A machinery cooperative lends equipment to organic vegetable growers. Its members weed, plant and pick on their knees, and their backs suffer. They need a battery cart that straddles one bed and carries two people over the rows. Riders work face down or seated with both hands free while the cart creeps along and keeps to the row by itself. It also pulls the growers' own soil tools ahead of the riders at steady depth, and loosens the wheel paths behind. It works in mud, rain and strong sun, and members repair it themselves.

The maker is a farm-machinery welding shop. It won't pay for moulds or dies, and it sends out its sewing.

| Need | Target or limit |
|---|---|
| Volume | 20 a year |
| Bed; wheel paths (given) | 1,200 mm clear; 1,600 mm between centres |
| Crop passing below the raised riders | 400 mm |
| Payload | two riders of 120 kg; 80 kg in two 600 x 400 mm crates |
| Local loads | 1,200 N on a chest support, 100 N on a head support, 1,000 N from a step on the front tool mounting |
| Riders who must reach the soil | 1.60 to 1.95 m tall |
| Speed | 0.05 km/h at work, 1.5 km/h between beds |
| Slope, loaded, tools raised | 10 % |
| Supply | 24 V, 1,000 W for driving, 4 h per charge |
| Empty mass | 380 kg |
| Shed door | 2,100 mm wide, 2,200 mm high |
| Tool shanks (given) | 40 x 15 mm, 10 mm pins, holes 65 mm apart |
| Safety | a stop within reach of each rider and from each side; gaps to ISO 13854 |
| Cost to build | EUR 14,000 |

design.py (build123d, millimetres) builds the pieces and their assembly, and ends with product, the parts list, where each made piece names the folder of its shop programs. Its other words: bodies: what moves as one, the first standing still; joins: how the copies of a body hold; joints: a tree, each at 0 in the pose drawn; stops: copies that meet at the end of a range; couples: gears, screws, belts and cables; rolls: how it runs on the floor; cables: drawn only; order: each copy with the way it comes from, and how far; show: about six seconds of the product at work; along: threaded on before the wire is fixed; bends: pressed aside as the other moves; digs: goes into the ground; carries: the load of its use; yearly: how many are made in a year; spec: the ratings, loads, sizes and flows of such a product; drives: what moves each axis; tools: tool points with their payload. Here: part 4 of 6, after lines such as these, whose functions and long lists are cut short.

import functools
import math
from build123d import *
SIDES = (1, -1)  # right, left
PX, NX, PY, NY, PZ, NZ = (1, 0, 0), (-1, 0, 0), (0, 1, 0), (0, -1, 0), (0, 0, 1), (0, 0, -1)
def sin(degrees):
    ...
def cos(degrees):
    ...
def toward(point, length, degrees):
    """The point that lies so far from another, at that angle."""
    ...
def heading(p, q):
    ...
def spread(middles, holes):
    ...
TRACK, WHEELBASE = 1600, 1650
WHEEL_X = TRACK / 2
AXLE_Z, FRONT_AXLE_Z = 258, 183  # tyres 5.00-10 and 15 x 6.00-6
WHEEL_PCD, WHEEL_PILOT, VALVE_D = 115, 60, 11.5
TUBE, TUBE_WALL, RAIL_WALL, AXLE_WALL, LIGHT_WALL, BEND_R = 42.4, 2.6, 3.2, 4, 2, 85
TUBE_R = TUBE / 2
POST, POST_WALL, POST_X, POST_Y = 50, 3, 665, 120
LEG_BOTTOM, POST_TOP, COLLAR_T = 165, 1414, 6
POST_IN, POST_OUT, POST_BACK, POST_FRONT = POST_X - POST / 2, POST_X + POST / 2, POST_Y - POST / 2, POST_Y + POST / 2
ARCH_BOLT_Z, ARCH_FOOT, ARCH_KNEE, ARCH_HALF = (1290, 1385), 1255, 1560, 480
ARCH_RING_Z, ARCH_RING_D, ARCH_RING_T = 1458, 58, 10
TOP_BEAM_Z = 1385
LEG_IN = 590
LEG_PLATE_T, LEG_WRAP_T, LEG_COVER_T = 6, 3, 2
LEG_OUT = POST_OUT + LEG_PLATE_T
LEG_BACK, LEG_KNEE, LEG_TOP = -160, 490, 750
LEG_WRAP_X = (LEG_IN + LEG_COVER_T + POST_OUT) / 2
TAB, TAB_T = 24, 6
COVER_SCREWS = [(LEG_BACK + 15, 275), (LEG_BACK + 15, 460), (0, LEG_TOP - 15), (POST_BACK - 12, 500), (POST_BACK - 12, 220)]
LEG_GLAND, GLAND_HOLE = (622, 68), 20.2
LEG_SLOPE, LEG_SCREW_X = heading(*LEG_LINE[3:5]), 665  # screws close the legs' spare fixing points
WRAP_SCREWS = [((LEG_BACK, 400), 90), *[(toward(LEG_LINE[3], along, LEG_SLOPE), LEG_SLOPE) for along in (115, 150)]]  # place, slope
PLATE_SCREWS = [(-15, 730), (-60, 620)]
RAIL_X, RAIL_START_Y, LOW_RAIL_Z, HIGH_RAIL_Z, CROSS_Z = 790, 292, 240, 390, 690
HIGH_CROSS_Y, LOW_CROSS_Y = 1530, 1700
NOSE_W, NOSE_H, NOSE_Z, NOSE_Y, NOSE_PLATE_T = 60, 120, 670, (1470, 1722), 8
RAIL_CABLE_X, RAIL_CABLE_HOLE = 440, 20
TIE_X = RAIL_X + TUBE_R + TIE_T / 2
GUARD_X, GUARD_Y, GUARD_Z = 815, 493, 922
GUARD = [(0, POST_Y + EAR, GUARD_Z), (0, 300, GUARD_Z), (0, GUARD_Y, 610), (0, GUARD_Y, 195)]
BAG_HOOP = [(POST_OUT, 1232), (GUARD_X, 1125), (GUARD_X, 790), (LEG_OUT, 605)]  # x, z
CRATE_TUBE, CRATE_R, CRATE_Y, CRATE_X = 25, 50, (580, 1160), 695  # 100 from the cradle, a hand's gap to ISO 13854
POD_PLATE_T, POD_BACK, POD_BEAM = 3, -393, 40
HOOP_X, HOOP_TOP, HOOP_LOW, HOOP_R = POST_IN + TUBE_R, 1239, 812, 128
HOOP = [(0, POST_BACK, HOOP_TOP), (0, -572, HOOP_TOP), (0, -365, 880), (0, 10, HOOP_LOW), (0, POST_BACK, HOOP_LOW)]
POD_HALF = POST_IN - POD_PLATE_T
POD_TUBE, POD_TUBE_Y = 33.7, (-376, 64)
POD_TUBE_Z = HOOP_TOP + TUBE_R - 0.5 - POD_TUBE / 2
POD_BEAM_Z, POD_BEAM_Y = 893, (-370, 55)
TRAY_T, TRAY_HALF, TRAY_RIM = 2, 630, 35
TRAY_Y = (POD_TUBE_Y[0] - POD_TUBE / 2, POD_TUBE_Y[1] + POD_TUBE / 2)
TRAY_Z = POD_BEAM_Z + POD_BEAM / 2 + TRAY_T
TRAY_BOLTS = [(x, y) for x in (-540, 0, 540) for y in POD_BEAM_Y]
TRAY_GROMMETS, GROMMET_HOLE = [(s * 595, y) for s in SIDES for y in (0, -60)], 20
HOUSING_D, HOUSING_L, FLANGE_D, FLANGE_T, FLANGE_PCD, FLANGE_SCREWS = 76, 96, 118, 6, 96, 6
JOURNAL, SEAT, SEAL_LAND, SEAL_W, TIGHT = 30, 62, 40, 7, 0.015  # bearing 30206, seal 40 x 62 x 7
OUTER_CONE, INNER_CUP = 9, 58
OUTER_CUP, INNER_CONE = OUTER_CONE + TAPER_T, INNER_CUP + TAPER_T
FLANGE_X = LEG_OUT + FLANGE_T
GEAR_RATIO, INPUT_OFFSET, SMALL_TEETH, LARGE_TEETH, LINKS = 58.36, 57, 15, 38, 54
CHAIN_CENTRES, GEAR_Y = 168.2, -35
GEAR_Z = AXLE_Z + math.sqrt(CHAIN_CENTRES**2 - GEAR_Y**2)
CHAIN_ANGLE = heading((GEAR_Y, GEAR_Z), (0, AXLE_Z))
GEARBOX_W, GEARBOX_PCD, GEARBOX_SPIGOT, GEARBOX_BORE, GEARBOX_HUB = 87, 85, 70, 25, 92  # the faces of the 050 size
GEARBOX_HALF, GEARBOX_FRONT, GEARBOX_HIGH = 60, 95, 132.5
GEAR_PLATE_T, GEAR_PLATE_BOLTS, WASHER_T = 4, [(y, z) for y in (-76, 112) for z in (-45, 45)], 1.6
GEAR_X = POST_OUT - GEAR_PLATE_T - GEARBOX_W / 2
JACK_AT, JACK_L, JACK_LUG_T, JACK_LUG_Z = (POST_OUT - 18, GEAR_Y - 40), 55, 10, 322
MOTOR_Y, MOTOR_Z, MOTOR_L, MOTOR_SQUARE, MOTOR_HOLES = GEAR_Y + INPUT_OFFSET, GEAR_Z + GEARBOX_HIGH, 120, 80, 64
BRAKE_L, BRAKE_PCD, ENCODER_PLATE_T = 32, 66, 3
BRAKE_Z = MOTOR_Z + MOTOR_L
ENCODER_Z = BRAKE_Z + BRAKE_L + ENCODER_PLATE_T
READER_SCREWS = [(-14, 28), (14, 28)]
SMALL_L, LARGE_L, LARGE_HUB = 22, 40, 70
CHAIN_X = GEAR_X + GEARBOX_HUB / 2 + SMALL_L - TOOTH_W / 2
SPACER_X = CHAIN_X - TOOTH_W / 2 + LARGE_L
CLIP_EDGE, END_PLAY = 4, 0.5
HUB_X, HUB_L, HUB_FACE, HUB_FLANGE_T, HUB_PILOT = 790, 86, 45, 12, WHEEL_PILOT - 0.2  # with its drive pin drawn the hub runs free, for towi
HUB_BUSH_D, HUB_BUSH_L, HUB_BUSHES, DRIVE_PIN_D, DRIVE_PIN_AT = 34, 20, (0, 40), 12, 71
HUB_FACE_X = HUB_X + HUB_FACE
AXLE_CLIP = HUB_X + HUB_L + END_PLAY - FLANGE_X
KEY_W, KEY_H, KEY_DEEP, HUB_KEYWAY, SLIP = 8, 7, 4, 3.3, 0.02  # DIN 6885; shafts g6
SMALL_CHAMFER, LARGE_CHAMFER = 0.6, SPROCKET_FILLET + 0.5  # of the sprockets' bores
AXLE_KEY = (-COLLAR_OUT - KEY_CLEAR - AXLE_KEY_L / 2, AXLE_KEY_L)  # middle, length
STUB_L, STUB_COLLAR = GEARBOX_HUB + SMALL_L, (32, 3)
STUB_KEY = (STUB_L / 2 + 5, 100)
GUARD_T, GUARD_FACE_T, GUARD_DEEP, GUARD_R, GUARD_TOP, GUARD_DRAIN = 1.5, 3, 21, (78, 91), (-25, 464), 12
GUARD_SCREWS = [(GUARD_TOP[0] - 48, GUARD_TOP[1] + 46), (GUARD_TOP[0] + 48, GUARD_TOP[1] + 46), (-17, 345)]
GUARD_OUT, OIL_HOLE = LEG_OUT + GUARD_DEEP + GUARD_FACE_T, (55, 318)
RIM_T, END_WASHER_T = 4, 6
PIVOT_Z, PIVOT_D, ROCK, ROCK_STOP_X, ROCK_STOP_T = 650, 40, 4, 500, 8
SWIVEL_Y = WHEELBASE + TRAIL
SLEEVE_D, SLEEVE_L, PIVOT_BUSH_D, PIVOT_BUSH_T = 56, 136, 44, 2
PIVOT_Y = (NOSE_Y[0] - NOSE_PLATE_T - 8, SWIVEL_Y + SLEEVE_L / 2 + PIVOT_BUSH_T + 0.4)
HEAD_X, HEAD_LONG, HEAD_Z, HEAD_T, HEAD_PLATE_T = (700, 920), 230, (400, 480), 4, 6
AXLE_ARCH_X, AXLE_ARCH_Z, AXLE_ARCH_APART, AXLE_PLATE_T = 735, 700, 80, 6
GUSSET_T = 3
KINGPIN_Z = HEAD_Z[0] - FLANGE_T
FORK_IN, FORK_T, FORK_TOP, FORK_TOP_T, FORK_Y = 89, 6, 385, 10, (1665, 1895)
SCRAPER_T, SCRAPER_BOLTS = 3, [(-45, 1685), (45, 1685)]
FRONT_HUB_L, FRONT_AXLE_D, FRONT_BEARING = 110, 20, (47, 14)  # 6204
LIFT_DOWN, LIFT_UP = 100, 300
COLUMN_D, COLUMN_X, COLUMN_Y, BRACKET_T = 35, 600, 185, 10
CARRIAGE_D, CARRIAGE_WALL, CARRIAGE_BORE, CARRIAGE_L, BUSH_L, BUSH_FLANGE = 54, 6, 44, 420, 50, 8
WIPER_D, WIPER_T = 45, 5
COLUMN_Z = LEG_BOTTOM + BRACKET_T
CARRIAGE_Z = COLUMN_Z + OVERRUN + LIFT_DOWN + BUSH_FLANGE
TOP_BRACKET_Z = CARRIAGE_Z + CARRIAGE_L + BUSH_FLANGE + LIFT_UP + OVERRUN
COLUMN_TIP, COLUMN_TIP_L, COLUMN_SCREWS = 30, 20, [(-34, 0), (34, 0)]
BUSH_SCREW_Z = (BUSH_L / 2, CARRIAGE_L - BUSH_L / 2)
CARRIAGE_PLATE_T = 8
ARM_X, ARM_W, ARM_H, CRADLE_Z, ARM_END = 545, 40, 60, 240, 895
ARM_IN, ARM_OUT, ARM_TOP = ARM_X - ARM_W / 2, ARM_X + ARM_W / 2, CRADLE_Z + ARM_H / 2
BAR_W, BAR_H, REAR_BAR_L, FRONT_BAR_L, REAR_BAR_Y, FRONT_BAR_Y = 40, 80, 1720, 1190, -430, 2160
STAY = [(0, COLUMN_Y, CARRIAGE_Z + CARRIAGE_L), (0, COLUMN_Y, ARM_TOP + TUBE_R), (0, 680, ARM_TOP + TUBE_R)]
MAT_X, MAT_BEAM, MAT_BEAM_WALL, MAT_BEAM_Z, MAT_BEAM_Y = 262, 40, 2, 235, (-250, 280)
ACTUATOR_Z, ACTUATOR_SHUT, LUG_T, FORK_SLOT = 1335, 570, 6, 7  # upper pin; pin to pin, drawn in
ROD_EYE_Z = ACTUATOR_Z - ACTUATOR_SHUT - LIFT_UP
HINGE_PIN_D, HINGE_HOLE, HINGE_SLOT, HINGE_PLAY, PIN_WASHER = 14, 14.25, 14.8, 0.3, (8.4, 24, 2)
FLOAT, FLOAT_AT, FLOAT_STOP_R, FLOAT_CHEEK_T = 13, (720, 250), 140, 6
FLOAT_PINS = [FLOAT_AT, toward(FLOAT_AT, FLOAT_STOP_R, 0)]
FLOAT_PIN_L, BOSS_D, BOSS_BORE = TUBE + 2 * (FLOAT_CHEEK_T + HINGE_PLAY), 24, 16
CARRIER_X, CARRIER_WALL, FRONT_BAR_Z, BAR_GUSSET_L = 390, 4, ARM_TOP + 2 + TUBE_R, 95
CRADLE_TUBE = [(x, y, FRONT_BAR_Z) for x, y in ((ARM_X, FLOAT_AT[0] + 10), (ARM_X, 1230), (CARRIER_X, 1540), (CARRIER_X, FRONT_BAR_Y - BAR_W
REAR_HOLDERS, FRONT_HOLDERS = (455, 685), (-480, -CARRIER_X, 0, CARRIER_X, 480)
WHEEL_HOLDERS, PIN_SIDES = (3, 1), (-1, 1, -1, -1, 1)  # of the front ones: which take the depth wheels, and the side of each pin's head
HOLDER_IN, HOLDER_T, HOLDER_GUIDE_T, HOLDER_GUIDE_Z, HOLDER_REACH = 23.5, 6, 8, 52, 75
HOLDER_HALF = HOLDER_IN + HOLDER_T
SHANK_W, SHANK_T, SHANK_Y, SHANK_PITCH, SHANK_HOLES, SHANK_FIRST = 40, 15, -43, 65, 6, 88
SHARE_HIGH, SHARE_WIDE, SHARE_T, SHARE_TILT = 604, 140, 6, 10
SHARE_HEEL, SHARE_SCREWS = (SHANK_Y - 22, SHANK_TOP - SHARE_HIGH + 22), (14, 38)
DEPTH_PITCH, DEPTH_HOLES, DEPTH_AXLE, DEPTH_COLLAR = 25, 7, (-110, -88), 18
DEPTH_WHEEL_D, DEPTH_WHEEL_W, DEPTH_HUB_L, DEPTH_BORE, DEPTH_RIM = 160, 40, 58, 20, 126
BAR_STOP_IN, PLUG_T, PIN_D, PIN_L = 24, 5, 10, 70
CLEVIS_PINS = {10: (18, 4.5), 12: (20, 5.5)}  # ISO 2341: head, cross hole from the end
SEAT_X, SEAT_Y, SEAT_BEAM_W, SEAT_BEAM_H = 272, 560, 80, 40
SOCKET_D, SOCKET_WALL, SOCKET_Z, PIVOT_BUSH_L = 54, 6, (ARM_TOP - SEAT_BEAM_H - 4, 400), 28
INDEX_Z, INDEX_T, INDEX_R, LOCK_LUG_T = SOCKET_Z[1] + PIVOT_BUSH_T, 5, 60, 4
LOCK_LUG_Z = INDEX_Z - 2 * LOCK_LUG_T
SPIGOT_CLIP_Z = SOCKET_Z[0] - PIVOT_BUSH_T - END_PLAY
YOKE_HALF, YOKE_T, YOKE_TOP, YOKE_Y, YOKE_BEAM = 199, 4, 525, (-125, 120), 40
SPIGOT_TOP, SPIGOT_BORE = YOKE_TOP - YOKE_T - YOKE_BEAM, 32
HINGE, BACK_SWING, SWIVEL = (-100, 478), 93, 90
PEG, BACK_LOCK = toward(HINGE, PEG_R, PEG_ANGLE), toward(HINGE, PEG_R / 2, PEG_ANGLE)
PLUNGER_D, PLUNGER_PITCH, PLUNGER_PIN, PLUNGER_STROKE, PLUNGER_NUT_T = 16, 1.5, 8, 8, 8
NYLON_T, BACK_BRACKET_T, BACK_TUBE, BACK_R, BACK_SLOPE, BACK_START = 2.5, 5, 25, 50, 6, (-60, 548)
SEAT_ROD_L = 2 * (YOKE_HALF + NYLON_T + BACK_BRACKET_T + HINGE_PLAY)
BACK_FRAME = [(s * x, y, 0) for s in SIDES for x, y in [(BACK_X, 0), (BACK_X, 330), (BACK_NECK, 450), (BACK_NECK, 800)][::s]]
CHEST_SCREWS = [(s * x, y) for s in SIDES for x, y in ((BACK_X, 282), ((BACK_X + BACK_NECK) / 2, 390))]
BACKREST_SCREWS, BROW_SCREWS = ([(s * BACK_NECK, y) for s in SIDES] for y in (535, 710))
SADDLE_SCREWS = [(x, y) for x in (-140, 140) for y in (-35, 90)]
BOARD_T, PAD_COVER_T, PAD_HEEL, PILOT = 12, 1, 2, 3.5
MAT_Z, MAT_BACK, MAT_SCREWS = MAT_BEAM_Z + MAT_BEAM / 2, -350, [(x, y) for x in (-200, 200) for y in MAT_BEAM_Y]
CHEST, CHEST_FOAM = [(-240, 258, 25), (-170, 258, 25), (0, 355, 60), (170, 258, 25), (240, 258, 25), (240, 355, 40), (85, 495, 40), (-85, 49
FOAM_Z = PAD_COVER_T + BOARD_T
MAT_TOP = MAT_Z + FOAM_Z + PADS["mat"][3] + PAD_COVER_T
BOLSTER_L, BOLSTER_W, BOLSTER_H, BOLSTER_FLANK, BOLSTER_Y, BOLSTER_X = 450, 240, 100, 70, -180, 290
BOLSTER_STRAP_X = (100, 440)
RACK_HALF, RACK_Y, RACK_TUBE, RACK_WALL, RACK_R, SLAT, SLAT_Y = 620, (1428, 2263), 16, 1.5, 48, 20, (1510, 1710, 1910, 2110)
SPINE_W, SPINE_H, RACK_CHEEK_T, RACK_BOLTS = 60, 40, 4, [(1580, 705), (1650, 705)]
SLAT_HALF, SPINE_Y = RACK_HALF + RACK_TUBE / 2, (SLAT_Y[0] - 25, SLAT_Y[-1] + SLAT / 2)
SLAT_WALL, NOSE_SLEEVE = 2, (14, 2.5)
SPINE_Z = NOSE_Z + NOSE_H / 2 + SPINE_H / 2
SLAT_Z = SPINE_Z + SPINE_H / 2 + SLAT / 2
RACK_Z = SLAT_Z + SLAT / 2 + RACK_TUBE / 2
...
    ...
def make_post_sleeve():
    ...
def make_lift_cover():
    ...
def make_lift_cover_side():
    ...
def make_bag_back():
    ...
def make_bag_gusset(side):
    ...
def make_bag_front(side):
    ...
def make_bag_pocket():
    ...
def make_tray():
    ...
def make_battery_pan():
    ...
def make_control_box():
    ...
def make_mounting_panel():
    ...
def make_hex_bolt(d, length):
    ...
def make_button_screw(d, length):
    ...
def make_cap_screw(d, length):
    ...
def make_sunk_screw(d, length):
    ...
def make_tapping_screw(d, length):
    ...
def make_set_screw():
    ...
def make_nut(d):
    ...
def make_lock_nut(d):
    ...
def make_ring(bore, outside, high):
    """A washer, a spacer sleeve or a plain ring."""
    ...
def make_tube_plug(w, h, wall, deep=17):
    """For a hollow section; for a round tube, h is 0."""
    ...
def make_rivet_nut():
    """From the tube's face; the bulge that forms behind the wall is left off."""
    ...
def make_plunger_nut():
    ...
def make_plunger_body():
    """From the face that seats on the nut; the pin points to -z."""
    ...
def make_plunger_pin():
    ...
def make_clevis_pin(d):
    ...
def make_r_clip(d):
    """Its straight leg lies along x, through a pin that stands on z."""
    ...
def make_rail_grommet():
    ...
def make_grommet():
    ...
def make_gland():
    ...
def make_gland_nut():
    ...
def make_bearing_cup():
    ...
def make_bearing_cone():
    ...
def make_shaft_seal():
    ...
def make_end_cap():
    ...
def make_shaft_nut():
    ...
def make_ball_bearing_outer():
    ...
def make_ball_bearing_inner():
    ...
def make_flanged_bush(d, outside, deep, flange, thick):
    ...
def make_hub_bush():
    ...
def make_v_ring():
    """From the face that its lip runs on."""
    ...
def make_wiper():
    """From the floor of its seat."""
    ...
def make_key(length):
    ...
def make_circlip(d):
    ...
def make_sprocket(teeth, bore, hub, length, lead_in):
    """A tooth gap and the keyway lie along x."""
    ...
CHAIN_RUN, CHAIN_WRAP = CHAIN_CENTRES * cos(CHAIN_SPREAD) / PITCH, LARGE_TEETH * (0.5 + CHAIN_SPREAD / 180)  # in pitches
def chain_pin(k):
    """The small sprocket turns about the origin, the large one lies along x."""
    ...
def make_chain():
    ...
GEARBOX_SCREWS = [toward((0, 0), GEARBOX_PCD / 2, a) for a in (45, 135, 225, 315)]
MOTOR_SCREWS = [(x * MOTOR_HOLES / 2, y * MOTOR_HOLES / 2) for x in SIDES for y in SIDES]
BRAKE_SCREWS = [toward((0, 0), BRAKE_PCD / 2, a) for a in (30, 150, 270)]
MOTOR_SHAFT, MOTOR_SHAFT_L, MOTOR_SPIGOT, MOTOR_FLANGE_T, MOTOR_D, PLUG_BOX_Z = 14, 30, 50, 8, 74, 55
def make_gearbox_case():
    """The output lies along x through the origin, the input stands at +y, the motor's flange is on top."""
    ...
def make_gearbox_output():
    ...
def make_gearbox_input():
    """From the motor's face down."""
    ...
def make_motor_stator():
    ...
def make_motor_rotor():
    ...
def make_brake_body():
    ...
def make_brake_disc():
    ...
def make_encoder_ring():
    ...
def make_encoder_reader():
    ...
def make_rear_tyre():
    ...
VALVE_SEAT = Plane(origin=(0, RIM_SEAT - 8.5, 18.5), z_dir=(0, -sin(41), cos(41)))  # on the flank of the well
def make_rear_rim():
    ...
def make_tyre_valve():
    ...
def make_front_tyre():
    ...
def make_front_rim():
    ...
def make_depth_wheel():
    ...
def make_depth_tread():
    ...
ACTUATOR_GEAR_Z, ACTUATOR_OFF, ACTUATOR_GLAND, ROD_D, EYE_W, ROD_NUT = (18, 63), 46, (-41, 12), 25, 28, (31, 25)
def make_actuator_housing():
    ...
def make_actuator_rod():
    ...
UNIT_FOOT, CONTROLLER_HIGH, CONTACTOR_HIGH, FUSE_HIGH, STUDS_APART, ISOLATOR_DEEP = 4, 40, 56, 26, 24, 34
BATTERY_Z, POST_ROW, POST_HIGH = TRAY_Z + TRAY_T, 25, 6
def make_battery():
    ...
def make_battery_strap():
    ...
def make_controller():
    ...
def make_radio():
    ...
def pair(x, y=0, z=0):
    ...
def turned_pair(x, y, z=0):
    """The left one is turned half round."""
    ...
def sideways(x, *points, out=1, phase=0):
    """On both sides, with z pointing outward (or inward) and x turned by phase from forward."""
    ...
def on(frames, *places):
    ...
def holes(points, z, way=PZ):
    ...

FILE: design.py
def copies(piece, places):
    return [at * piece for at in places]


AXLE, GEAR = (0, AXLE_Z), (GEAR_Y, GEAR_Z)
SMALL_PHASE = CHAIN_ANGLE + heading((0, 0), chain_pin(0))
LARGE_PHASE = CHAIN_ANGLE + heading((CHAIN_CENTRES, 0), chain_pin(math.ceil(CHAIN_RUN)))
KINGPINS = pair(WHEEL_X, SWIVEL_Y, KINGPIN_Z)
CARTRIDGES = sideways(FLANGE_X, AXLE, out=-1) + KINGPINS
BEARINGS = on(CARTRIDGES, place((0, 0, OUTER_CUP), NZ), Pos(0, 0, INNER_CUP))
AXLES = sideways(FLANGE_X, AXLE, out=-1, phase=LARGE_PHASE)
HUBS = sideways(HUB_X, AXLE, phase=LARGE_PHASE)
STUBS = sideways(GEAR_X - GEARBOX_HUB / 2, GEAR, phase=SMALL_PHASE)
MOTORS, BRAKES, ENCODERS = (pair(GEAR_X, MOTOR_Y, z) for z in (MOTOR_Z, BRAKE_Z, ENCODER_Z))
FRONT_WHEELS = [place((s * WHEEL_X, WHEELBASE, FRONT_AXLE_Z), PX, PY) for s in SIDES]
FRONT_BEARINGS = on(FRONT_WHEELS, Pos(0, 0, FRONT_HUB_L / 2 - FRONT_BEARING[1]), Pos(0, 0, -FRONT_HUB_L / 2))
JACKS = pair(*JACK_AT)
COLUMNS = pair(COLUMN_X, COLUMN_Y)
LIFT_BUSHES = on(COLUMNS, Pos(0, 0, CARRIAGE_Z), place((0, 0, CARRIAGE_Z + CARRIAGE_L), NZ, NX))
ACTUATORS = [place((s * ARM_X, POST_Y, ACTUATOR_Z), NZ, (-s, 0, 0)) for s in SIDES]
STAYS = pair(ARM_OUT - TUBE_R)
BOSSES = on(pair(ARM_X), *[Pos(0, *p) for p in FLOAT_PINS])  # the hinge, then the stop
ACTUATOR_PINS = [((s * ARM_X, POST_Y, z), wide / 2) for s in SIDES for z, wide in ((ACTUATOR_Z, EYE_W), (ROD_EYE_Z, ROD_D))]
BARS = [(REAR_BAR_L, REAR_BAR_Y, CRADLE_Z), (FRONT_BAR_L, FRONT_BAR_Y, FRONT_BAR_Z)]
TOOLS = [place((x, FRONT_BAR_Y, FRONT_BAR_Z), PZ, NX) for x in FRONT_HOLDERS]
HOLDERS = [Pos(x, REAR_BAR_Y, CRADLE_Z) for x in REAR_HOLDERS] + TOOLS
SHARE_HOLDERS = [n for n in range(len(TOOLS)) if n not in WHEEL_HOLDERS]
SHANKS, DEPTH_LEGS = ([TOOLS[n] for n in numbers] for numbers in (SHARE_HOLDERS, WHEEL_HOLDERS))
SHARES = on(SHANKS, share_seat().location)
PINS = [tool * place((-s * HOLDER_HALF, SHANK_Y, 0), (-s, 0, 0), PY) for tool, s in zip(TOOLS, PIN_SIDES)]
DRIVE_PINS = on(HUBS, place((HUB_PILOT / 2, 0, DRIVE_PIN_AT), PX, PY))
DEPTH_AXLES = [leg * place((s * SHANK_T / 2, *DEPTH_AXLE), (s, 0, 0), PY) for leg, s in zip(DEPTH_LEGS, SIDES)]  # they point inboard
DEPTH_WHEELS = on(DEPTH_AXLES, Pos(0, 0, DEPTH_COLLAR + DEPTH_HUB_L / 2))
SEATS = pair(SEAT_X, SEAT_Y)
PLUNGERS = on(SEATS, place((0, INDEX_R, LOCK_LUG_Z - PLUNGER_NUT_T), NZ), place((YOKE_HALF - YOKE_T - PLUNGER_NUT_T, *BACK_LOCK), NX))  # of the swivel, of the back
PIN_ENDS = on(BOSSES, *sideways(FLOAT_PIN_L / 2, (0, 0))) + on(SEATS, *sideways(SEAT_ROD_L / 2, HINGE, PEG)) + on(DEPTH_AXLES, Pos(0, 0, DEPTH_COLLAR + DEPTH_HUB_L + END_PLAY))
BACKS = on(SEATS, Pos(0, *BACK_START) * Rot(BACK_SLOPE, 0, 0))
MATS, SADDLES, BOLSTERS = pair(MAT_X, 0, MAT_Z), on(SEATS, Pos(0, 0, YOKE_TOP)), pair(BOLSTER_X, BOLSTER_Y, MAT_TOP + WEBBING)
BACK_TOPS, BACK_UNDERS = on(BACKS, Pos(0, 0, BACK_TUBE / 2)), on(BACKS, Rot(0, 180, 0) * Pos(0, 0, BACK_TUBE / 2))

BOW_BOLT_AT = [toward(BOW_FOOT, along, BOW_BACK_SLOPE) for along in BOW_BOLTS]
BOX_FLOOR, PANEL_TOP = [Pos(*BOX_AT, TRAY_Z)], [Pos(*BOX_AT, PANEL_Z)]
LID_Z, BOARD_SCREWS = TRAY_Z + BOX[2] + 2 * BOX_T, spread([BOARD_AT], BOARD_HOLES)
STOP_Y, SIDE_STOP_Y = HIGH_CROSS_Y - TUBE_R - STOP_PLATE_T, POST_Y + TUBE_R + STOP_PLATE_T
STOP_PLATES = [place((s * STOP_X, STOP_Y, STOP_Z), NY, NZ) for s in SIDES] + [place((s * SIDE_STOP[0], SIDE_STOP_Y, SIDE_STOP[1]), PY, (-s, 0, 0)) for s in SIDES]  # before the riders, beside them
STATIONS = [plate * Pos(STOP_OFF, 0, 0) * Rot(0, 0, turn) for plate, turn in zip(STOP_PLATES, (-90, 90, 90, -90))]  # glands outboard, glands down
HANDSET = place((HANDSET_X, STOP_Y, STOP_Z), NY, NZ)
ISOLATOR = place((BOX_AT[0] + BOX[0] / 2 - BOX_T, BOX_AT[1] + ISOLATOR_AT[0], TRAY_Z + ISOLATOR_AT[1]), PX, PY)
HERE = Location()


def bag_hoop_places(k):
    (x, z), way = BAG_HOOP[k], heading(*BAG_HOOP[k : k + 2])
    return [place((s * x, POST_Y, z), (0, -s, 0), (s * cos(way), 0, sin(way))) for s in SIDES]


def roof_fixings(bolts, high, way=1):
    return [place(at, Vector(up) * way, PX) for at, up in (on_roof(x, k, high) for x, k in bolts)]


def roof_tube_places(numbers):
    return [Pos(0, *ROOF_TUBES[k]) * Rot(BOW_SLOPES[k], 0, 0) for k in numbers]


def pad_ends(kind, frames):
    return on(frames, *pair(pad_half(kind) + PAD_COVER_T / 2))


def tied(at, tail, cloth):
    """A tie about a point of its tube's axis: the way of its tail, and the side that the cloth is on."""
    return place(at, Vector(tail).cross(Vector(cloth)), tail)


def slanted(degrees):
    """A direction in the side view."""
    return 0, cos(degrees), sin(degrees)


def door_strap_places():
    bow = route(BOW, BOW_RADII)
    return [tied(bow @ (along / bow.length) + Vector(BOW_X, 0, 0), (bow % (along / bow.length)).cross(Vector(PX)), PX) for along in DOOR_STRAP_ALONG]


def canopy_tie_places(s):
    """Two at the rear pane's edge, one at the windscreen's foot."""
    back = [tied((s * BOW_X, *toward(BOW_FOOT, along, BOW_BACK_SLOPE)), (-s, 0, 0), slanted(BOW_BACK_SLOPE + 90)) for along in SCREEN_TIES]
    return back + [tied((s * BOW_X, BOW_SOCKET.Y, WINDSCREEN_FOOT + 20), (-s, 0, 0), PY)]


def bag_strap_places(s):
    corner, slope = HOOP[1][1:], heading(HOOP[1][1:], HOOP[2][1:])
    return [tied((s * HOOP_X, y, HOOP_TOP), NZ, (s, 0, 0)) for y in BAG_STRAP_Y] + [tied((s * HOOP_X, *toward(corner, BAG_STRAP_BACK, slope)), slanted(slope + 90), (s, 0, 0))]


def pocket_zip_places():
    slope = heading(POCKET[1], POCKET[0])
    return [place((s * BAG_OUT, *toward(POCKET[1], math.dist(*POCKET[:2]) / 2, slope)), (s, 0, 0), Vector(slanted(slope)) * s) for s in SIDES]


PLAIN_ROOF_TUBES = [k for k in range(len(ROOF_TUBES)) if k != ARCH_TUBE]

if __name__ == "__main__":
    assembly = Compound(children=[
        # chassis
        *copies(make_post(), turned_pair(POST_X, POST_Y)),  # Post
        *copies(make_post_collar(), pair(POST_X, POST_Y, POST_TOP)),  # Post collar
        Pos(0, POST_Y, TOP_BEAM_Z) * make_top_beam(),  # Top beam-1
        *copies(make_actuator_lug(), pair(ARM_X, POST_Y, ACTUATOR_Z)),  # Actuator lug
        *copies(make_leg_plate(), pair(POST_OUT + LEG_PLATE_T / 2)),  # Leg plate
        Pos(LEG_WRAP_X, 0, 0) * make_leg_wrap(1),  # Right leg wrap-1
        Pos(-LEG_WRAP_X, 0, 0) * make_leg_wrap(-1),  # Left leg wrap-1
        *copies(make_leg_front(), pair((LEG_IN + LEG_COVER_T + POST_IN) / 2)),  # Leg front
        *copies(make_cover_tab(), [Pos(s * (LEG_IN + LEG_COVER_T + TAB_T / 2), *p) for s in SIDES for p in COVER_SCREWS] + [place((x, SWIVEL_Y + HEAD_LONG / 2 - HEAD_T - TAB_T / 2, z), PZ, PY) for x, z in CAMERA_BOLTS]),  # Cover tab
        *copies(make_jack_lug(), [place((s * JACK_AT[0], JACK_AT[1], JACK_LUG_Z), PZ, (s, 0, 0)) for s in SIDES]),  # Jack lug
        *copies(make_leg_cover(), pair(LEG_IN + LEG_COVER_T / 2)),  # Leg cover
        *copies(make_button_screw(6, 10), sideways(LEG_IN, *COVER_SCREWS, out=-1)),  # Cover screw
        *copies(make_button_screw(5, 8), [place((s * LEG_SCREW_X, *at), slanted(slope + 90)) for s in SIDES for at, slope in WRAP_SCREWS] + sideways(LEG_OUT, *PLATE_SCREWS)),  # Leg screw
        *copies(make_column_bracket(), [place((s * COLUMN_X, COLUMN_Y, COLUMN_Z - BRACKET_T / 2), (0, 0, s), (s, 0, 0)) for s in SIDES]),  # Column bracket
        *copies(make_top_bracket(), [place((s * COLUMN_X, COLUMN_Y, TOP_BRACKET_Z + BRACKET_T / 2), (0, 0, s), (s, 0, 0)) for s in SIDES]),  # Top bracket
        HERE * make_high_rail(1),  # Right high rail-1
        HERE * make_high_rail(-1),  # Left high rail-1
        HERE * make_low_rail(1),  # Right low rail-1
        HERE * make_low_rail(-1),  # Left low rail-1
        *copies(make_side_plate(), pair(TIE_X)),  # Side plate
        *copies(make_rear_tie(), pair(TIE_X)),  # Rear tie
        *copies(make_front_tie(), pair(TIE_X)),  # Front tie
        *copies(make_bag_hoop_tube(0), bag_hoop_places(0)),  # Bag hoop top
        *copies(make_bag_hoop_tube(1), bag_hoop_places(1)),  # Bag hoop side
        *copies(make_bag_hoop_tube(2), bag_hoop_places(2)),  # Bag hoop foot
        Pos(GUARD_X, 0, 0) * make_guard_tube(1),  # Right guard tube-1
        Pos(-GUARD_X, 0, 0) * make_guard_tube(-1),  # Left guard tube-1
        *copies(make_crate_loop(), turned_pair(RAIL_X, sum(CRATE_Y) / 2, HIGH_RAIL_Z)),  # Crate loop
        *copies(make_pod_hoop(), pair(HOOP_X)),  # Pod hoop
        *copies(make_hoop_brace(), pair(HOOP_X)),  # Hoop brace
        *copies(make_pod_plate(), pair(POST_IN - POD_PLATE_T / 2)),  # Pod plate
        *copies(make_pod_tube(), [place((-POD_HALF, y, POD_TUBE_Z), PX) for y in POD_TUBE_Y]),  # Pod tube
        *copies(make_pod_beam(), [Pos(0, y, POD_BEAM_Z) for y in POD_BEAM_Y]),  # Pod beam
        *copies(make_bow_lug(), pair(BOW_X - (BOW_TUBE + BOW_LUG_T) / 2)),  # Bow lug
        *copies(make_bow_socket(), [place((s * BOW_X, BOW_SOCKET.Y, BOW_SOCKET.Z), PZ, (s * RISER.X, RISER.Y, 0)) for s in SIDES]),  # Bow socket
        Pos(0, 0, NOSE_Z) * make_nose(),  # Nose-1
        *copies(make_nose_sleeve(), [place((-NOSE_W / 2, *p), PX) for p in RACK_BOLTS]),  # Nose sleeve
        *copies(make_nose_plate(), [Pos(0, NOSE_Y[0] - NOSE_PLATE_T / 2, 0), Pos(0, NOSE_Y[1] + NOSE_PLATE_T / 2, 0)]),  # Nose plate
        place((0, PIVOT_Y[0], PIVOT_Z), PY) * make_pivot_pin(),  # Pivot pin-1
        *copies(make_rock_stop(), pair(ROCK_STOP_X, LOW_CROSS_Y)),  # Rock stop
        *copies(make_stop_plate(), STOP_PLATES + [HANDSET]),  # Stop plate
        HERE * make_arch(),  # Arch-1
        *copies(make_arch_ring(), pair(POST_X, POST_Y, ARCH_RING_Z)),  # Arch ring
        *copies(make_hex_bolt(8, 20), sideways(POST_OUT + CLOTH, *[(POST_Y, z) for z in ARCH_BOLT_Z])),  # Arch bolt
        *copies(make_rivet_nut(), sideways(POST_X + TUBE_R, *[(POST_Y, z) for z in ARCH_BOLT_Z])),  # Rivet nut
        # bearing cartridges: both axles, then both kingpins
        *copies(make_bearing_housing(), CARTRIDGES),  # Bearing housing
        *copies(make_sunk_screw(6, 16), on(CARTRIDGES, *holes([toward((0, 0), FLANGE_PCD / 2, 360 * k / FLANGE_SCREWS) for k in range(FLANGE_SCREWS)], 0, NZ))),  # Housing screw
        *copies(make_bearing_cup(), BEARINGS),  # Bearing cup
        *copies(make_bearing_cone(), BEARINGS),  # Bearing cone
        *copies(make_shaft_seal(), on(CARTRIDGES, Pos(0, 0, 0.5))),  # Shaft seal
        *copies(make_shaft_nut(), on(CARTRIDGES, Pos(0, 0, INNER_CONE))),  # Shaft nut
        *copies(make_end_cap(), on(CARTRIDGES, Pos(0, 0, HOUSING_L))),  # End cap
        # wheel drives
        *copies(make_axle(), AXLES),  # Axle
        *copies(make_key(AXLE_KEY[1]), on(AXLES, place((JOURNAL / 2 - KEY_DEEP, 0, AXLE_KEY[0]), PX, PZ))),  # Sprocket key
        *copies(make_sprocket(LARGE_TEETH, JOURNAL, LARGE_HUB, LARGE_L, LARGE_CHAMFER), sideways(CHAIN_X, AXLE, phase=LARGE_PHASE)),  # Large sprocket
        *copies(make_v_ring(), sideways(GUARD_OUT, AXLE)),  # V-ring
        *copies(make_hub_spacer(), sideways(SPACER_X, AXLE)),  # Hub spacer
        *copies(make_hub(), HUBS),  # Hub
        *copies(make_hub_bush(), on(HUBS, *[Pos(0, 0, z) for z in HUB_BUSHES])),  # Hub bush
        *copies(make_circlip(JOURNAL), sideways(FLANGE_X + AXLE_CLIP, AXLE)),  # Hub circlip
        *copies(make_clevis_pin(DRIVE_PIN_D), DRIVE_PINS),  # Drive pin
        *copies(make_r_clip(DRIVE_PIN_D), on(DRIVE_PINS, Pos(0, 0, CLEVIS_PINS[DRIVE_PIN_D][1] - PIN_L))),  # Drive pin clip
        *copies(make_rear_rim(), sideways(WHEEL_X, AXLE, phase=LARGE_PHASE)),  # Rear rim
        *copies(make_rear_tyre(), [place((s * WHEEL_X, *AXLE), NX, PY) for s in SIDES]),  # Rear tyre
        *copies(make_tyre_valve(), on(sideways(WHEEL_X, AXLE, phase=LARGE_PHASE), VALVE_SEAT.location)),  # Tyre valve
        *copies(make_hex_bolt(12, 16), on(HUBS, *holes([toward((0, 0), WHEEL_PCD / 2, 90 * k) for k in range(4)], HUB_FACE_X - HUB_X + RIM_T))),  # Wheel bolt
        *copies(make_gearbox_case(), pair(GEAR_X, *GEAR)),  # Gearbox case
        *copies(make_gearbox_output(), sideways(GEAR_X, GEAR, phase=SMALL_PHASE)),  # Gearbox output
        *copies(make_gearbox_input(), MOTORS),  # Gearbox input
        *copies(make_gear_plate(), pair(POST_OUT - GEAR_PLATE_T / 2, *GEAR)),  # Gear plate
        *copies(make_button_screw(8, 16), sideways(POST_OUT, *spread([GEAR], GEARBOX_SCREWS))),  # Gearbox screw
        *copies(make_ring(8.4, 16, WASHER_T), sideways(POST_OUT - GEAR_PLATE_T, *spread([GEAR], GEAR_PLATE_BOLTS), out=-1)),  # Plate washer
        *copies(make_cap_screw(8, 12), sideways(POST_OUT - GEAR_PLATE_T - WASHER_T, *spread([GEAR], GEAR_PLATE_BOLTS), out=-1)),  # Plate screw
        *copies(make_hex_bolt(8, JACK_L), on(JACKS, place((0, 0, GEAR_Z - GEARBOX_HALF - JACK_L), NZ))),  # Jack screw
        *copies(make_nut(8), on(JACKS, Pos(0, 0, JACK_LUG_Z + JACK_LUG_T))),  # Jack nut
        *copies(make_stub_shaft(), STUBS),  # Stub shaft
        *copies(make_key(STUB_KEY[1]), on(STUBS, place((GEARBOX_BORE / 2 - KEY_DEEP, 0, STUB_KEY[0]), PX, PZ))),  # Stub key
        *copies(make_circlip(GEARBOX_BORE), on(STUBS, Pos(0, 0, STUB_L))),  # Circlip
        *copies(make_sprocket(SMALL_TEETH, GEARBOX_BORE, 45, SMALL_L, SMALL_CHAMFER), sideways(CHAIN_X, GEAR, out=-1, phase=SMALL_PHASE)),  # Small sprocket
        *copies(make_chain(), [place((s * CHAIN_X, *GEAR), PX, (0, cos(CHAIN_ANGLE), sin(CHAIN_ANGLE))) for s in SIDES]),  # Chain
        *copies(make_guard_band(), pair(LEG_OUT + GUARD_DEEP / 2)),  # Chain guard band
        *copies(make_guard_face(), pair(GUARD_OUT - GUARD_FACE_T / 2)),  # Chain guard face
        *copies(make_ring(5.3, 10, GUARD_DEEP), sideways(LEG_OUT, *GUARD_SCREWS)),  # Guard spacer
        *copies(make_button_screw(5, 30), sideways(GUARD_OUT, *GUARD_SCREWS)),  # Guard screw
        *copies(make_motor_stator(), MOTORS),  # Motor stator
        *copies(make_motor_rotor(), MOTORS),  # Motor rotor
        *copies(make_cap_screw(5, 16), on(MOTORS, *holes(MOTOR_SCREWS, MOTOR_FLANGE_T))),  # Motor screw
        *copies(make_brake_body(), BRAKES),  # Brake body
        *copies(make_brake_disc(), BRAKES),  # Brake disc
        *copies(make_encoder_plate(), on(BRAKES, Pos(0, 0, BRAKE_L))),  # Encoder plate
        *copies(make_cap_screw(4, 45), on(ENCODERS, *holes(BRAKE_SCREWS, 0))),  # Brake screw
        *copies(make_encoder_ring(), ENCODERS),  # Encoder ring
        *copies(make_set_screw(), on(ENCODERS, place((8, 0, 14), PX))),  # Ring screw
        *copies(make_encoder_reader(), ENCODERS),  # Encoder reader
        *copies(make_cap_screw(3, 10), on(ENCODERS, *holes(READER_SCREWS, 7))),  # Reader screw
        *copies(make_gland(), pair(*LEG_GLAND, LEG_TOP)),  # Leg gland
        *copies(make_gland_nut(), pair(*LEG_GLAND, LEG_TOP - LEG_WRAP_T - 3)),  # Leg gland nut
        # front axle and casters
        *copies(make_axle_arch(), [Pos(0, SWIVEL_Y + s * AXLE_ARCH_APART / 2, 0) for s in SIDES]),  # Axle arch
        *copies(make_axle_plate(), [Pos(0, SWIVEL_Y + s * (AXLE_ARCH_APART + TUBE + AXLE_PLATE_T) / 2, 0) for s in SIDES]),  # Axle plate
        place((0, SWIVEL_Y - SLEEVE_L / 2, PIVOT_Z), PY) * make_pivot_sleeve(),  # Pivot sleeve-1
        *copies(make_flanged_bush(PIVOT_D, PIVOT_BUSH_D, PIVOT_BUSH_L, 52, PIVOT_BUSH_T), [place((0, SWIVEL_Y + s * SLEEVE_L / 2, PIVOT_Z), (0, s, 0)) for s in SIDES]),  # Pivot bush
        place((0, PIVOT_Y[1], PIVOT_Z), PY) * make_end_washer(),  # End washer-1
        place((0, PIVOT_Y[1] + END_WASHER_T, PIVOT_Z), PY) * make_hex_bolt(12, 30),  # End bolt-1
        place((sum(HEAD_X) / 2, SWIVEL_Y, HEAD_Z[1]), NZ, NX) * make_caster_head(1),  # Right caster head-1
        place((-sum(HEAD_X) / 2, SWIVEL_Y, HEAD_Z[1]), NZ, NX) * make_caster_head(-1),  # Left caster head-1
        *copies(make_head_plate(), turned_pair(WHEEL_X, SWIVEL_Y, HEAD_Z[0])),  # Head plate
        *copies(make_head_gusset(), pair(AXLE_ARCH_X + TUBE_R + GUSSET_T / 2, SWIVEL_Y, HEAD_Z[1])),  # Head gusset
        *copies(make_kingpin(), KINGPINS),  # Kingpin
        *copies(make_fork_top(), pair(WHEEL_X, SWIVEL_Y, FORK_TOP)),  # Fork top
        *copies(make_fork_cheek(), on(pair(WHEEL_X), *pair(FORK_IN + FORK_T / 2))),  # Fork cheek
        *copies(make_scraper(), pair(WHEEL_X)),  # Scraper
        *copies(make_hex_bolt(8, 12), on(pair(WHEEL_X), *holes(SCRAPER_BOLTS, FORK_TOP + SCRAPER_T))),  # Scraper bolt
        *copies(make_front_rim(), FRONT_WHEELS),  # Front rim
        *copies(make_front_tyre(), FRONT_WHEELS),  # Front tyre
        *copies(make_ball_bearing_outer(), FRONT_BEARINGS),  # Wheel bearing outer
        *copies(make_ball_bearing_inner(), FRONT_BEARINGS),  # Wheel bearing inner
        *copies(make_bearing_spacer(), on(FRONT_WHEELS, Pos(0, 0, FRONT_BEARING[1] - FRONT_HUB_L / 2))),  # Bearing spacer
        *copies(make_wheel_spacer(), on(FRONT_WHEELS, Pos(0, 0, FRONT_HUB_L / 2), Pos(0, 0, -FORK_IN))),  # Wheel spacer
        *copies(make_front_axle_pin(), on(FRONT_WHEELS, Pos(0, 0, -FORK_IN))),  # Front axle pin
        *copies(make_hex_bolt(12, 25), on(FRONT_WHEELS, *[place((0, 0, s * (FORK_IN + FORK_T)), (0, 0, s)) for s in SIDES])),  # Axle bolt
        # lift and cradle
        *copies(make_column(), pair(COLUMN_X, COLUMN_Y, COLUMN_Z)),  # Column
        *copies(make_hex_bolt(12, 30), on(COLUMNS, place((0, 0, COLUMN_Z - BRACKET_T), NZ))),  # Column bolt
        *copies(make_column_collar(), on(COLUMNS, Pos(0, 0, TOP_BRACKET_Z + BRACKET_T))),  # Column collar
        *copies(make_ring(8.4, 16, WASHER_T), on(COLUMNS, *holes(COLUMN_SCREWS, TOP_BRACKET_Z + 2 * BRACKET_T))),  # Collar washer
        *copies(make_hex_bolt(8, 20), on(COLUMNS, *holes(COLUMN_SCREWS, TOP_BRACKET_Z + 2 * BRACKET_T + WASHER_T))),  # Collar screw
        *copies(make_carriage_tube(), pair(COLUMN_X, COLUMN_Y, CARRIAGE_Z)),  # Carriage tube
        *copies(make_lift_bush(), LIFT_BUSHES),  # Lift bush
        *copies(make_wiper(), on(LIFT_BUSHES, place((0, 0, WIPER_T - BUSH_FLANGE), NZ))),  # Column wiper
        *copies(make_button_screw(5, 8), on(pair(COLUMN_X, COLUMN_Y, CARRIAGE_Z), *[place((0, CARRIAGE_D / 2, z), PY) for z in BUSH_SCREW_Z])),  # Bush screw
        *copies(make_carriage_plate(), pair(ARM_OUT + CARRIAGE_PLATE_T / 2)),  # Carriage plate
        *copies(make_arm(), pair(ARM_X, 0, CRADLE_Z)),  # Arm
        *copies(make_stay(), STAYS),  # Cradle stay
        *copies(make_mat_beam(), [Pos(0, y, MAT_BEAM_Z) for y in MAT_BEAM_Y]),  # Mat beam
        Pos(0, SEAT_Y, ARM_TOP - SEAT_BEAM_H / 2) * make_seat_beam(),  # Seat beam-1
        *copies(make_seat_socket(), pair(SEAT_X, SEAT_Y, SOCKET_Z[0])),  # Seat socket
        *copies(make_flanged_bush(PIVOT_D, PIVOT_BUSH_D, PIVOT_BUSH_L, 52, PIVOT_BUSH_T), on(SEATS, place((0, 0, SOCKET_Z[0]), NZ), Pos(0, 0, SOCKET_Z[1]))),  # Socket bush
        *copies(make_lock_lug(), on(SEATS, Pos(0, 0, LOCK_LUG_Z))),  # Lock lug
        *copies(make_plunger_nut(), PLUNGERS),  # Plunger nut
        *copies(make_plunger_body(), PLUNGERS),  # Plunger body
        *copies(make_plunger_pin(), PLUNGERS),  # Plunger pin
        *copies(make_arm_boss(), on(BOSSES, place((-ARM_W / 2, 0, 0), PX))),  # Arm boss
        *copies(make_flanged_bush(HINGE_PIN_D, BOSS_BORE, 11, 22, 1), on(BOSSES, *sideways(ARM_W / 2, (0, 0)))),  # Float bush
        *copies(make_hinge_pin(FLOAT_PIN_L), on(BOSSES, place((-FLOAT_PIN_L / 2, 0, 0), PX))),  # Float pin
        *copies(make_ring(*PIN_WASHER), PIN_ENDS),  # Pin washer
        *copies(make_button_screw(8, 12), on(PIN_ENDS, Pos(0, 0, PIN_WASHER[2]))),  # Pin screw
        *copies(make_float_cheek(), on(pair(ARM_X, *FLOAT_AT), *pair(TUBE_R + FLOAT_CHEEK_T / 2))),  # Float cheek
        HERE * make_cradle_tube(1),  # Right cradle tube-1
        HERE * make_cradle_tube(-1),  # Left cradle tube-1
        *copies(make_tube_plug(TUBE, 0, CARRIER_WALL), on(pair(*CRADLE_TUBE[0]), place((0, 0, 0), NY))),  # Carrier plug
        *copies(make_bar_gusset(), on(pair(*CRADLE_TUBE[-1]), *pair(TUBE_R + GUSSET_T / 2))),  # Bar gusset
        *copies(make_rod_lug(), pair(ARM_X, POST_Y)),  # Rod lug
        Pos(0, REAR_BAR_Y, CRADLE_Z) * make_toolbar(REAR_BAR_L),  # Rear toolbar-1
        Pos(0, FRONT_BAR_Y, FRONT_BAR_Z) * make_toolbar(FRONT_BAR_L),  # Front toolbar-1
        *copies(make_tube_plug(BAR_W, BAR_H, 2), [at for length, y, z in BARS for at in sideways(length / 2, (y, z))]),  # Bar plug
        *copies(make_tapping_screw(4.2, 9.5), [at for length, y, z in BARS for at in pair(length / 2 - BAR_STOP_IN, y, z + BAR_H / 2)]),  # Bar stop screw
        *copies(make_tube_plug(ARM_W, ARM_H, 2), on(pair(ARM_X, ARM_END, CRADLE_Z), place((0, 0, 0), PY, PX)) + [place((0, y, SPINE_Z), way, PZ) for y, way in zip(SPINE_Y, (NY, PY))]),  # Box plug
        *copies(make_tube_plug(TUBE, 0, TUBE_WALL), on(STAYS, Pos(STAY[0]), place(STAY[-1], PY)) + on(pair(GUARD_X), place(GUARD[-1], NZ))),  # Round plug
        *copies(make_actuator_housing(), ACTUATORS),  # Actuator housing
        *copies(make_actuator_rod(), on(ACTUATORS, Pos(0, 0, LIFT_UP))),  # Actuator rod
        *copies(make_hex_bolt(10, 40), [Pos(at) * place((0, -half, 0), NY) for at, half in ACTUATOR_PINS]),  # Actuator bolt
        *copies(make_lock_nut(10), [Pos(at) * place((0, half, 0), PY) for at, half in ACTUATOR_PINS]),  # Actuator nut

        # tool holders: two behind; in front, three for the shares and two for the depth wheels
        *copies(make_holder_cheek(), on(HOLDERS, *pair(HOLDER_IN + HOLDER_T / 2))),  # Holder cheek
        *copies(make_holder_guide(), on(HOLDERS, Pos(0, 0, HOLDER_GUIDE_Z))),  # Holder guide
        *copies(make_holder_fork(), on(HOLDERS, Pos(0, 0, -HOLDER_GUIDE_Z))),  # Holder fork
        *copies(make_hex_bolt(8, 20), on(HOLDERS, Pos(0, 0, BAR_H / 2 + 20))),  # Clamp screw
        *copies(make_shank(), SHANKS),  # Shank
        *copies(make_share(), SHARES),  # Share
        *copies(make_sunk_screw(6, 16), on(SHARES, *holes([(x, 0) for x in SHARE_SCREWS], -SHARE_T, NZ))),  # Share screw
        *copies(make_depth_leg(), DEPTH_LEGS),  # Depth leg
        *copies(make_depth_axle(), DEPTH_AXLES),  # Depth axle
        *copies(make_hex_bolt(12, 30), on(DEPTH_AXLES, place((0, 0, -SHANK_T), NZ))),  # Depth bolt
        *copies(make_depth_wheel(), DEPTH_WHEELS),  # Depth wheel
        *copies(make_depth_tread(), DEPTH_WHEELS),  # Depth tread
        *copies(make_clevis_pin(PIN_D), PINS),  # Clevis pin
        *copies(make_r_clip(PIN_D), on(PINS, Pos(0, 0, CLEVIS_PINS[PIN_D][1] - PIN_L))),  # R-clip
        # seats and pads
        *copies(make_seat_spigot(), SEATS),  # Seat spigot
        *copies(make_index_disc(), on(SEATS, Pos(0, 0, INDEX_Z))),  # Index disc
        *copies(make_circlip(PIVOT_D), on(SEATS, place((0, 0, SPIGOT_CLIP_Z), NZ))),  # Spigot circlip
        *copies(make_yoke_beam(), on(SEATS, Pos(0, 0, SPIGOT_TOP + YOKE_BEAM / 2))),  # Yoke beam
        *copies(make_yoke(), SEATS),  # Yoke
        *copies(make_hinge_pin(SEAT_ROD_L), on(SEATS, *[place((-SEAT_ROD_L / 2, *p), PX) for p in (HINGE, PEG)])),  # Seat rod
        *copies(make_ring(14.5, 28, NYLON_T), on(SEATS, *sideways(YOKE_HALF, HINGE, PEG))),  # Hinge washer
        *copies(make_back_bracket(), on(SEATS, *pair(YOKE_HALF + NYLON_T + BACK_BRACKET_T / 2, *HINGE))),  # Back bracket
        *copies(make_back_frame(), BACKS),  # Back frame
        *copies(make_pad_board("mat"), MATS),  # Mat board
        *copies(make_pad_foam("mat"), MATS),  # Mat foam
        *copies(make_pad_cover("mat"), MATS),  # Mat cover
        *copies(make_pad_side("mat"), pad_ends("mat", MATS)),  # Mat side
        *copies(make_tapping_screw(4.8, 13), on(MATS, *holes(MAT_SCREWS, -MAT_BEAM_WALL, NZ))),  # Mat screw
        *copies(make_pad_foam("bolster"), BOLSTERS),  # Bolster foam
        *copies(make_pad_cover("bolster"), BOLSTERS),  # Bolster cover
        *copies(make_pad_side("bolster"), pad_ends("bolster", BOLSTERS)),  # Bolster side
        *copies(make_bolster_strap(), [Pos(s * x, 0, 0) for s in SIDES for x in BOLSTER_STRAP_X]),  # Bolster strap
        *copies(make_pad_board("saddle"), SADDLES),  # Saddle board
        *copies(make_pad_foam("saddle"), SADDLES),  # Saddle foam
        *copies(make_pad_cover("saddle"), SADDLES),  # Saddle cover
        *copies(make_pad_side("saddle"), pad_ends("saddle", SADDLES)),  # Saddle side
        *copies(make_tapping_screw(4.8, 16), on(SADDLES, *holes(SADDLE_SCREWS, -YOKE_T, NZ))),  # Saddle screw
        *copies(make_pad_board("chest"), BACK_TOPS),  # Chest board
        *copies(make_chest_foam(), BACK_TOPS),  # Chest foam
        *copies(make_chest_panel(), on(BACK_TOPS, Pos(0, 0, FOAM_Z + CHEST_FOAM))),  # Chest cover
        *copies(make_chest_border(), BACK_TOPS),  # Chest border
        *copies(make_chest_panel(CHEST_SCREWS), BACK_TOPS),  # Chest lining
        *copies(make_pad_board("brow"), BACK_TOPS),  # Brow board
        *copies(make_pad_foam("brow"), BACK_TOPS),  # Brow foam
        *copies(make_pad_cover("brow"), BACK_TOPS),  # Brow cover
        *copies(make_pad_side("brow"), pad_ends("brow", BACK_TOPS)),  # Brow side
        *copies(make_pad_board("backrest"), BACK_UNDERS),  # Backrest board
        *copies(make_pad_foam("backrest"), BACK_UNDERS),  # Backrest foam
        *copies(make_pad_cover("backrest"), BACK_UNDERS),  # Backrest cover
        *copies(make_pad_side("backrest"), pad_ends("backrest", BACK_UNDERS)),  # Backrest side
        *copies(make_tapping_screw(4.8, 35), on(BACKS, *holes(CHEST_SCREWS + BROW_SCREWS, -BACK_TUBE / 2, NZ), *holes(BACKREST_SCREWS, BACK_TUBE / 2))),  # Pad screw
        *copies(make_tube_plug(BACK_TUBE, 0, LIGHT_WALL), on(BACKS, *[place(end, NY) for end in (BACK_FRAME[0], BACK_FRAME[-1])])),  # Back plug
        # front rack
        Pos(0, 0, SPINE_Z) * make_rack_spine(),  # Rack spine-1
        *copies(make_rack_cheek(), pair((SPINE_W + RACK_CHEEK_T) / 2)),  # Rack cheek
        *copies(make_rack_slat(), [Pos(0, y, SLAT_Z) for y in SLAT_Y]),  # Rack slat
        *copies(make_tube_plug(SLAT, SLAT, SLAT_WALL), sideways(SLAT_HALF, *[(y, SLAT_Z) for y in SLAT_Y])),  # Slat plug
        Pos(0, 0, RACK_Z) * make_rack_loop(),  # Rack loop-1
        Pos(0, 0, RACK_Z) * make_rack_fence(),  # Rack fence-1
        *copies(make_fence_post(), holes(FENCE_POSTS, RACK_Z + RACK_TUBE / 2)),  # Fence post
        place((FENCE_D / 2 - RACK_HALF, SLAT_Y[-1], RACK_Z + FENCE_HIGH), PX) * make_fence_bar(),  # Fence bar-1
        *copies(make_hex_bolt(8, 80), [place((SPINE_W / 2 + RACK_CHEEK_T, *p), PX) for p in RACK_BOLTS]),  # Rack bolt
        *copies(make_lock_nut(8), [place((-SPINE_W / 2 - RACK_CHEEK_T, *p), NX) for p in RACK_BOLTS]),  # Rack nut
        # canopy and textiles
        *copies(make_bow(), pair(BOW_X)),  # Bow
        *copies(make_button_screw(6, 45), sideways(BOW_X + BOW_TUBE / 2, *BOW_BOLT_AT)),  # Bow screw
        *copies(make_lock_nut(6), sideways(BOW_X - BOW_TUBE / 2 - BOW_LUG_T, *BOW_BOLT_AT, out=-1)),  # Bow nut
        *copies(make_roof_tube(), roof_tube_places(PLAIN_ROOF_TUBES)),  # Roof tube
        *copies(make_roof_tube(ARCH_TIES), roof_tube_places([ARCH_TUBE])),  # Ridge tube
        *copies(make_tube_plug(ROOF_TUBE, 0, LIGHT_WALL, 10), [place((s * ROOF_TUBE_HALF, *p), (s, 0, 0)) for s in SIDES for p in ROOF_TUBES]),  # Roof plug
        HERE * make_roof(),  # Roof-1
        *copies(make_button_screw(6, 60), roof_fixings(ROOF_BOLTS, ROOF_TUBE / 2 + CLOTH)),  # Roof screw
        *copies(make_hex_bolt(6, 75), roof_fixings(ARCH_ROOF_BOLTS, ROOF_TUBE / 2 + CLOTH)),  # Ridge screw
        *copies(make_lock_nut(6), roof_fixings(ROOF_BOLTS, -ROOF_TUBE / 2 - BOW_TUBE, -1) + roof_fixings(ARCH_ROOF_BOLTS, -ROOF_TUBE / 2 - TUBE, -1)),  # Roof nut
        *copies(make_valance(), pair(SIDE_X - CLOTH / 2)),  # Valance
        *copies(make_quarter_window(), pair(SIDE_X + FILM / 2)),  # Quarter window
        *copies(make_window_tape(), pair(SIDE_X + FILM + CLOTH / 2)),  # Window tape
        *copies(make_window_hem(), pair(SIDE_X + FILM + CLOTH / 2)),  # Window hem
        *copies(make_tie("window"), [tied((s * BOW_X, *toward(BOW_FOOT, WINDOW_TIE, BOW_BACK_SLOPE)), slanted(BOW_BACK_SLOPE - 90), (s, 0, 0)) for s in SIDES]),  # Window tie
        *copies(make_tie("arch"), [tied((s * POST_X, POST_Y, ARCH_TIE_Z), NY, (s, 0, 0)) for s in SIDES]),  # Arch tie
        HERE * make_rear_screen(),  # Rear screen-1
        HERE * make_rear_pane(),  # Rear pane-1
        *copies(make_roll_strap(), [Pos(s * x, 0, 0) for s in SIDES for x in ROLL_STRAP_X]),  # Roll strap
        HERE * make_windscreen(),  # Windscreen-1
        *copies(make_tie("canopy"), canopy_tie_places(1) + canopy_tie_places(-1)),  # Canopy tie
        HERE * make_door(),  # Door-1
        Pos(DOOR_X - FILM / 2, 0, 0) * make_door_pane(),  # Door pane-1
        Pos(DOOR_X + 1.5 * CLOTH, 0, 0) * make_door_band(),  # Door band-1
        Pos(DOOR_X + 1.5 * CLOTH, 0, 0) * make_door_hem(),  # Door hem-1
        *copies(make_tie("door"), door_strap_places()),  # Strap
        *copies(make_tie("foot"), [tied((RAIL_X, y, HIGH_RAIL_Z), PZ, PX) for y in DOOR_TIE_Y]),  # Foot tie
        HERE * make_pod_cover(),  # Pod cover-1
        *copies(make_tapping_screw(4.8, 9.5), [place(Vector(at) + Vector(way) * CLOTH, way) for at, way in CLOTH_SCREWS]),  # Cloth screw
        Pos(0, TRAY_Y[0] - CLOTH, 0) * make_pod_flap(),  # Pod flap-1
        place((0, TRAY_Y[0] - CLOTH, FLAP_Z[1]), NY, PX) * make_zip(FLAP_ZIP),  # Flap zip-1
        *copies(make_post_sleeve(), turned_pair(0, POST_Y)),  # Post sleeve
        *copies(make_lift_cover(), pair((LIFT_COVER_IN + POST_OUT) / 2)),  # Lift cover
        *copies(make_lift_cover_side(), [Pos(s * x, 0, 0) for s in SIDES for x in (POST_OUT + CLOTH / 2, LIFT_COVER_IN - CLOTH / 2)]),  # Lift cover side
        *copies(make_bag_back(), pair(BAG_IN + CLOTH / 2)),  # Bag back
        HERE * make_bag_gusset(1),  # Right bag gusset-1
        HERE * make_bag_gusset(-1),  # Left bag gusset-1
        HERE * make_bag_front(1),  # Right bag front-1
        HERE * make_bag_front(-1),  # Left bag front-1
        *copies(make_bag_pocket(), pair(BAG_OUT + CLOTH / 2)),  # Bag pocket
        *copies(make_zip(POCKET_ZIP), pocket_zip_places()),  # Pocket zip
        *copies(make_tie("bag"), bag_strap_places(1) + bag_strap_places(-1)),  # Bag strap
        # electrics
        HERE * make_tray(),  # Tray-1
        *copies(make_tapping_screw(4.8, 13), holes(TRAY_BOLTS, TRAY_Z)),  # Tray screw
        *copies(make_grommet(), holes(TRAY_GROMMETS, TRAY_Z)),  # Tray grommet
        *copies(make_rail_grommet(), pair(RAIL_CABLE_X, HIGH_CROSS_Y, CROSS_Z + TUBE_R) + sideways(POST_OUT, (RAIL_START_Y, HIGH_RAIL_Z), out=-1)),  # Rail grommet
        Pos(*BATTERY_AT, TRAY_Z) * make_battery_pan(),  # Battery pan-1
        Pos(*BATTERY_AT, BATTERY_Z) * make_battery(),  # Battery-1
        Pos(*BATTERY_AT, BATTERY_Z) * make_battery_strap(),  # Battery strap-1
        Pos(*RADIO_AT, TRAY_Z) * make_radio(),  # Radio receiver-1
        *copies(make_button_screw(5, 16), holes(BATTERY_BOLTS, BATTERY_Z) + holes(RADIO_BOLTS, TRAY_Z + UNIT_FOOT)),  # Unit screw
        *copies(make_button_screw(5, 25), holes(BOX_BOLTS, PANEL_Z)),  # Panel screw
        *copies(make_lock_nut(5), holes(BOX_BOLTS + BATTERY_BOLTS + RADIO_BOLTS, TRAY_Z - TRAY_T, NZ)),  # Unit nut
        *copies(make_control_box(), BOX_FLOOR),  # Control box
        *copies(make_ring(5.3, 10, PANEL_SPACER), holes(BOX_BOLTS, TRAY_Z + BOX_T)),  # Panel spacer
        *copies(make_mounting_panel(), PANEL_TOP),  # Mounting panel
        *copies(make_controller(), on(PANEL_TOP, *holes(CONTROLLER_AT, 0))),  # Motor controller
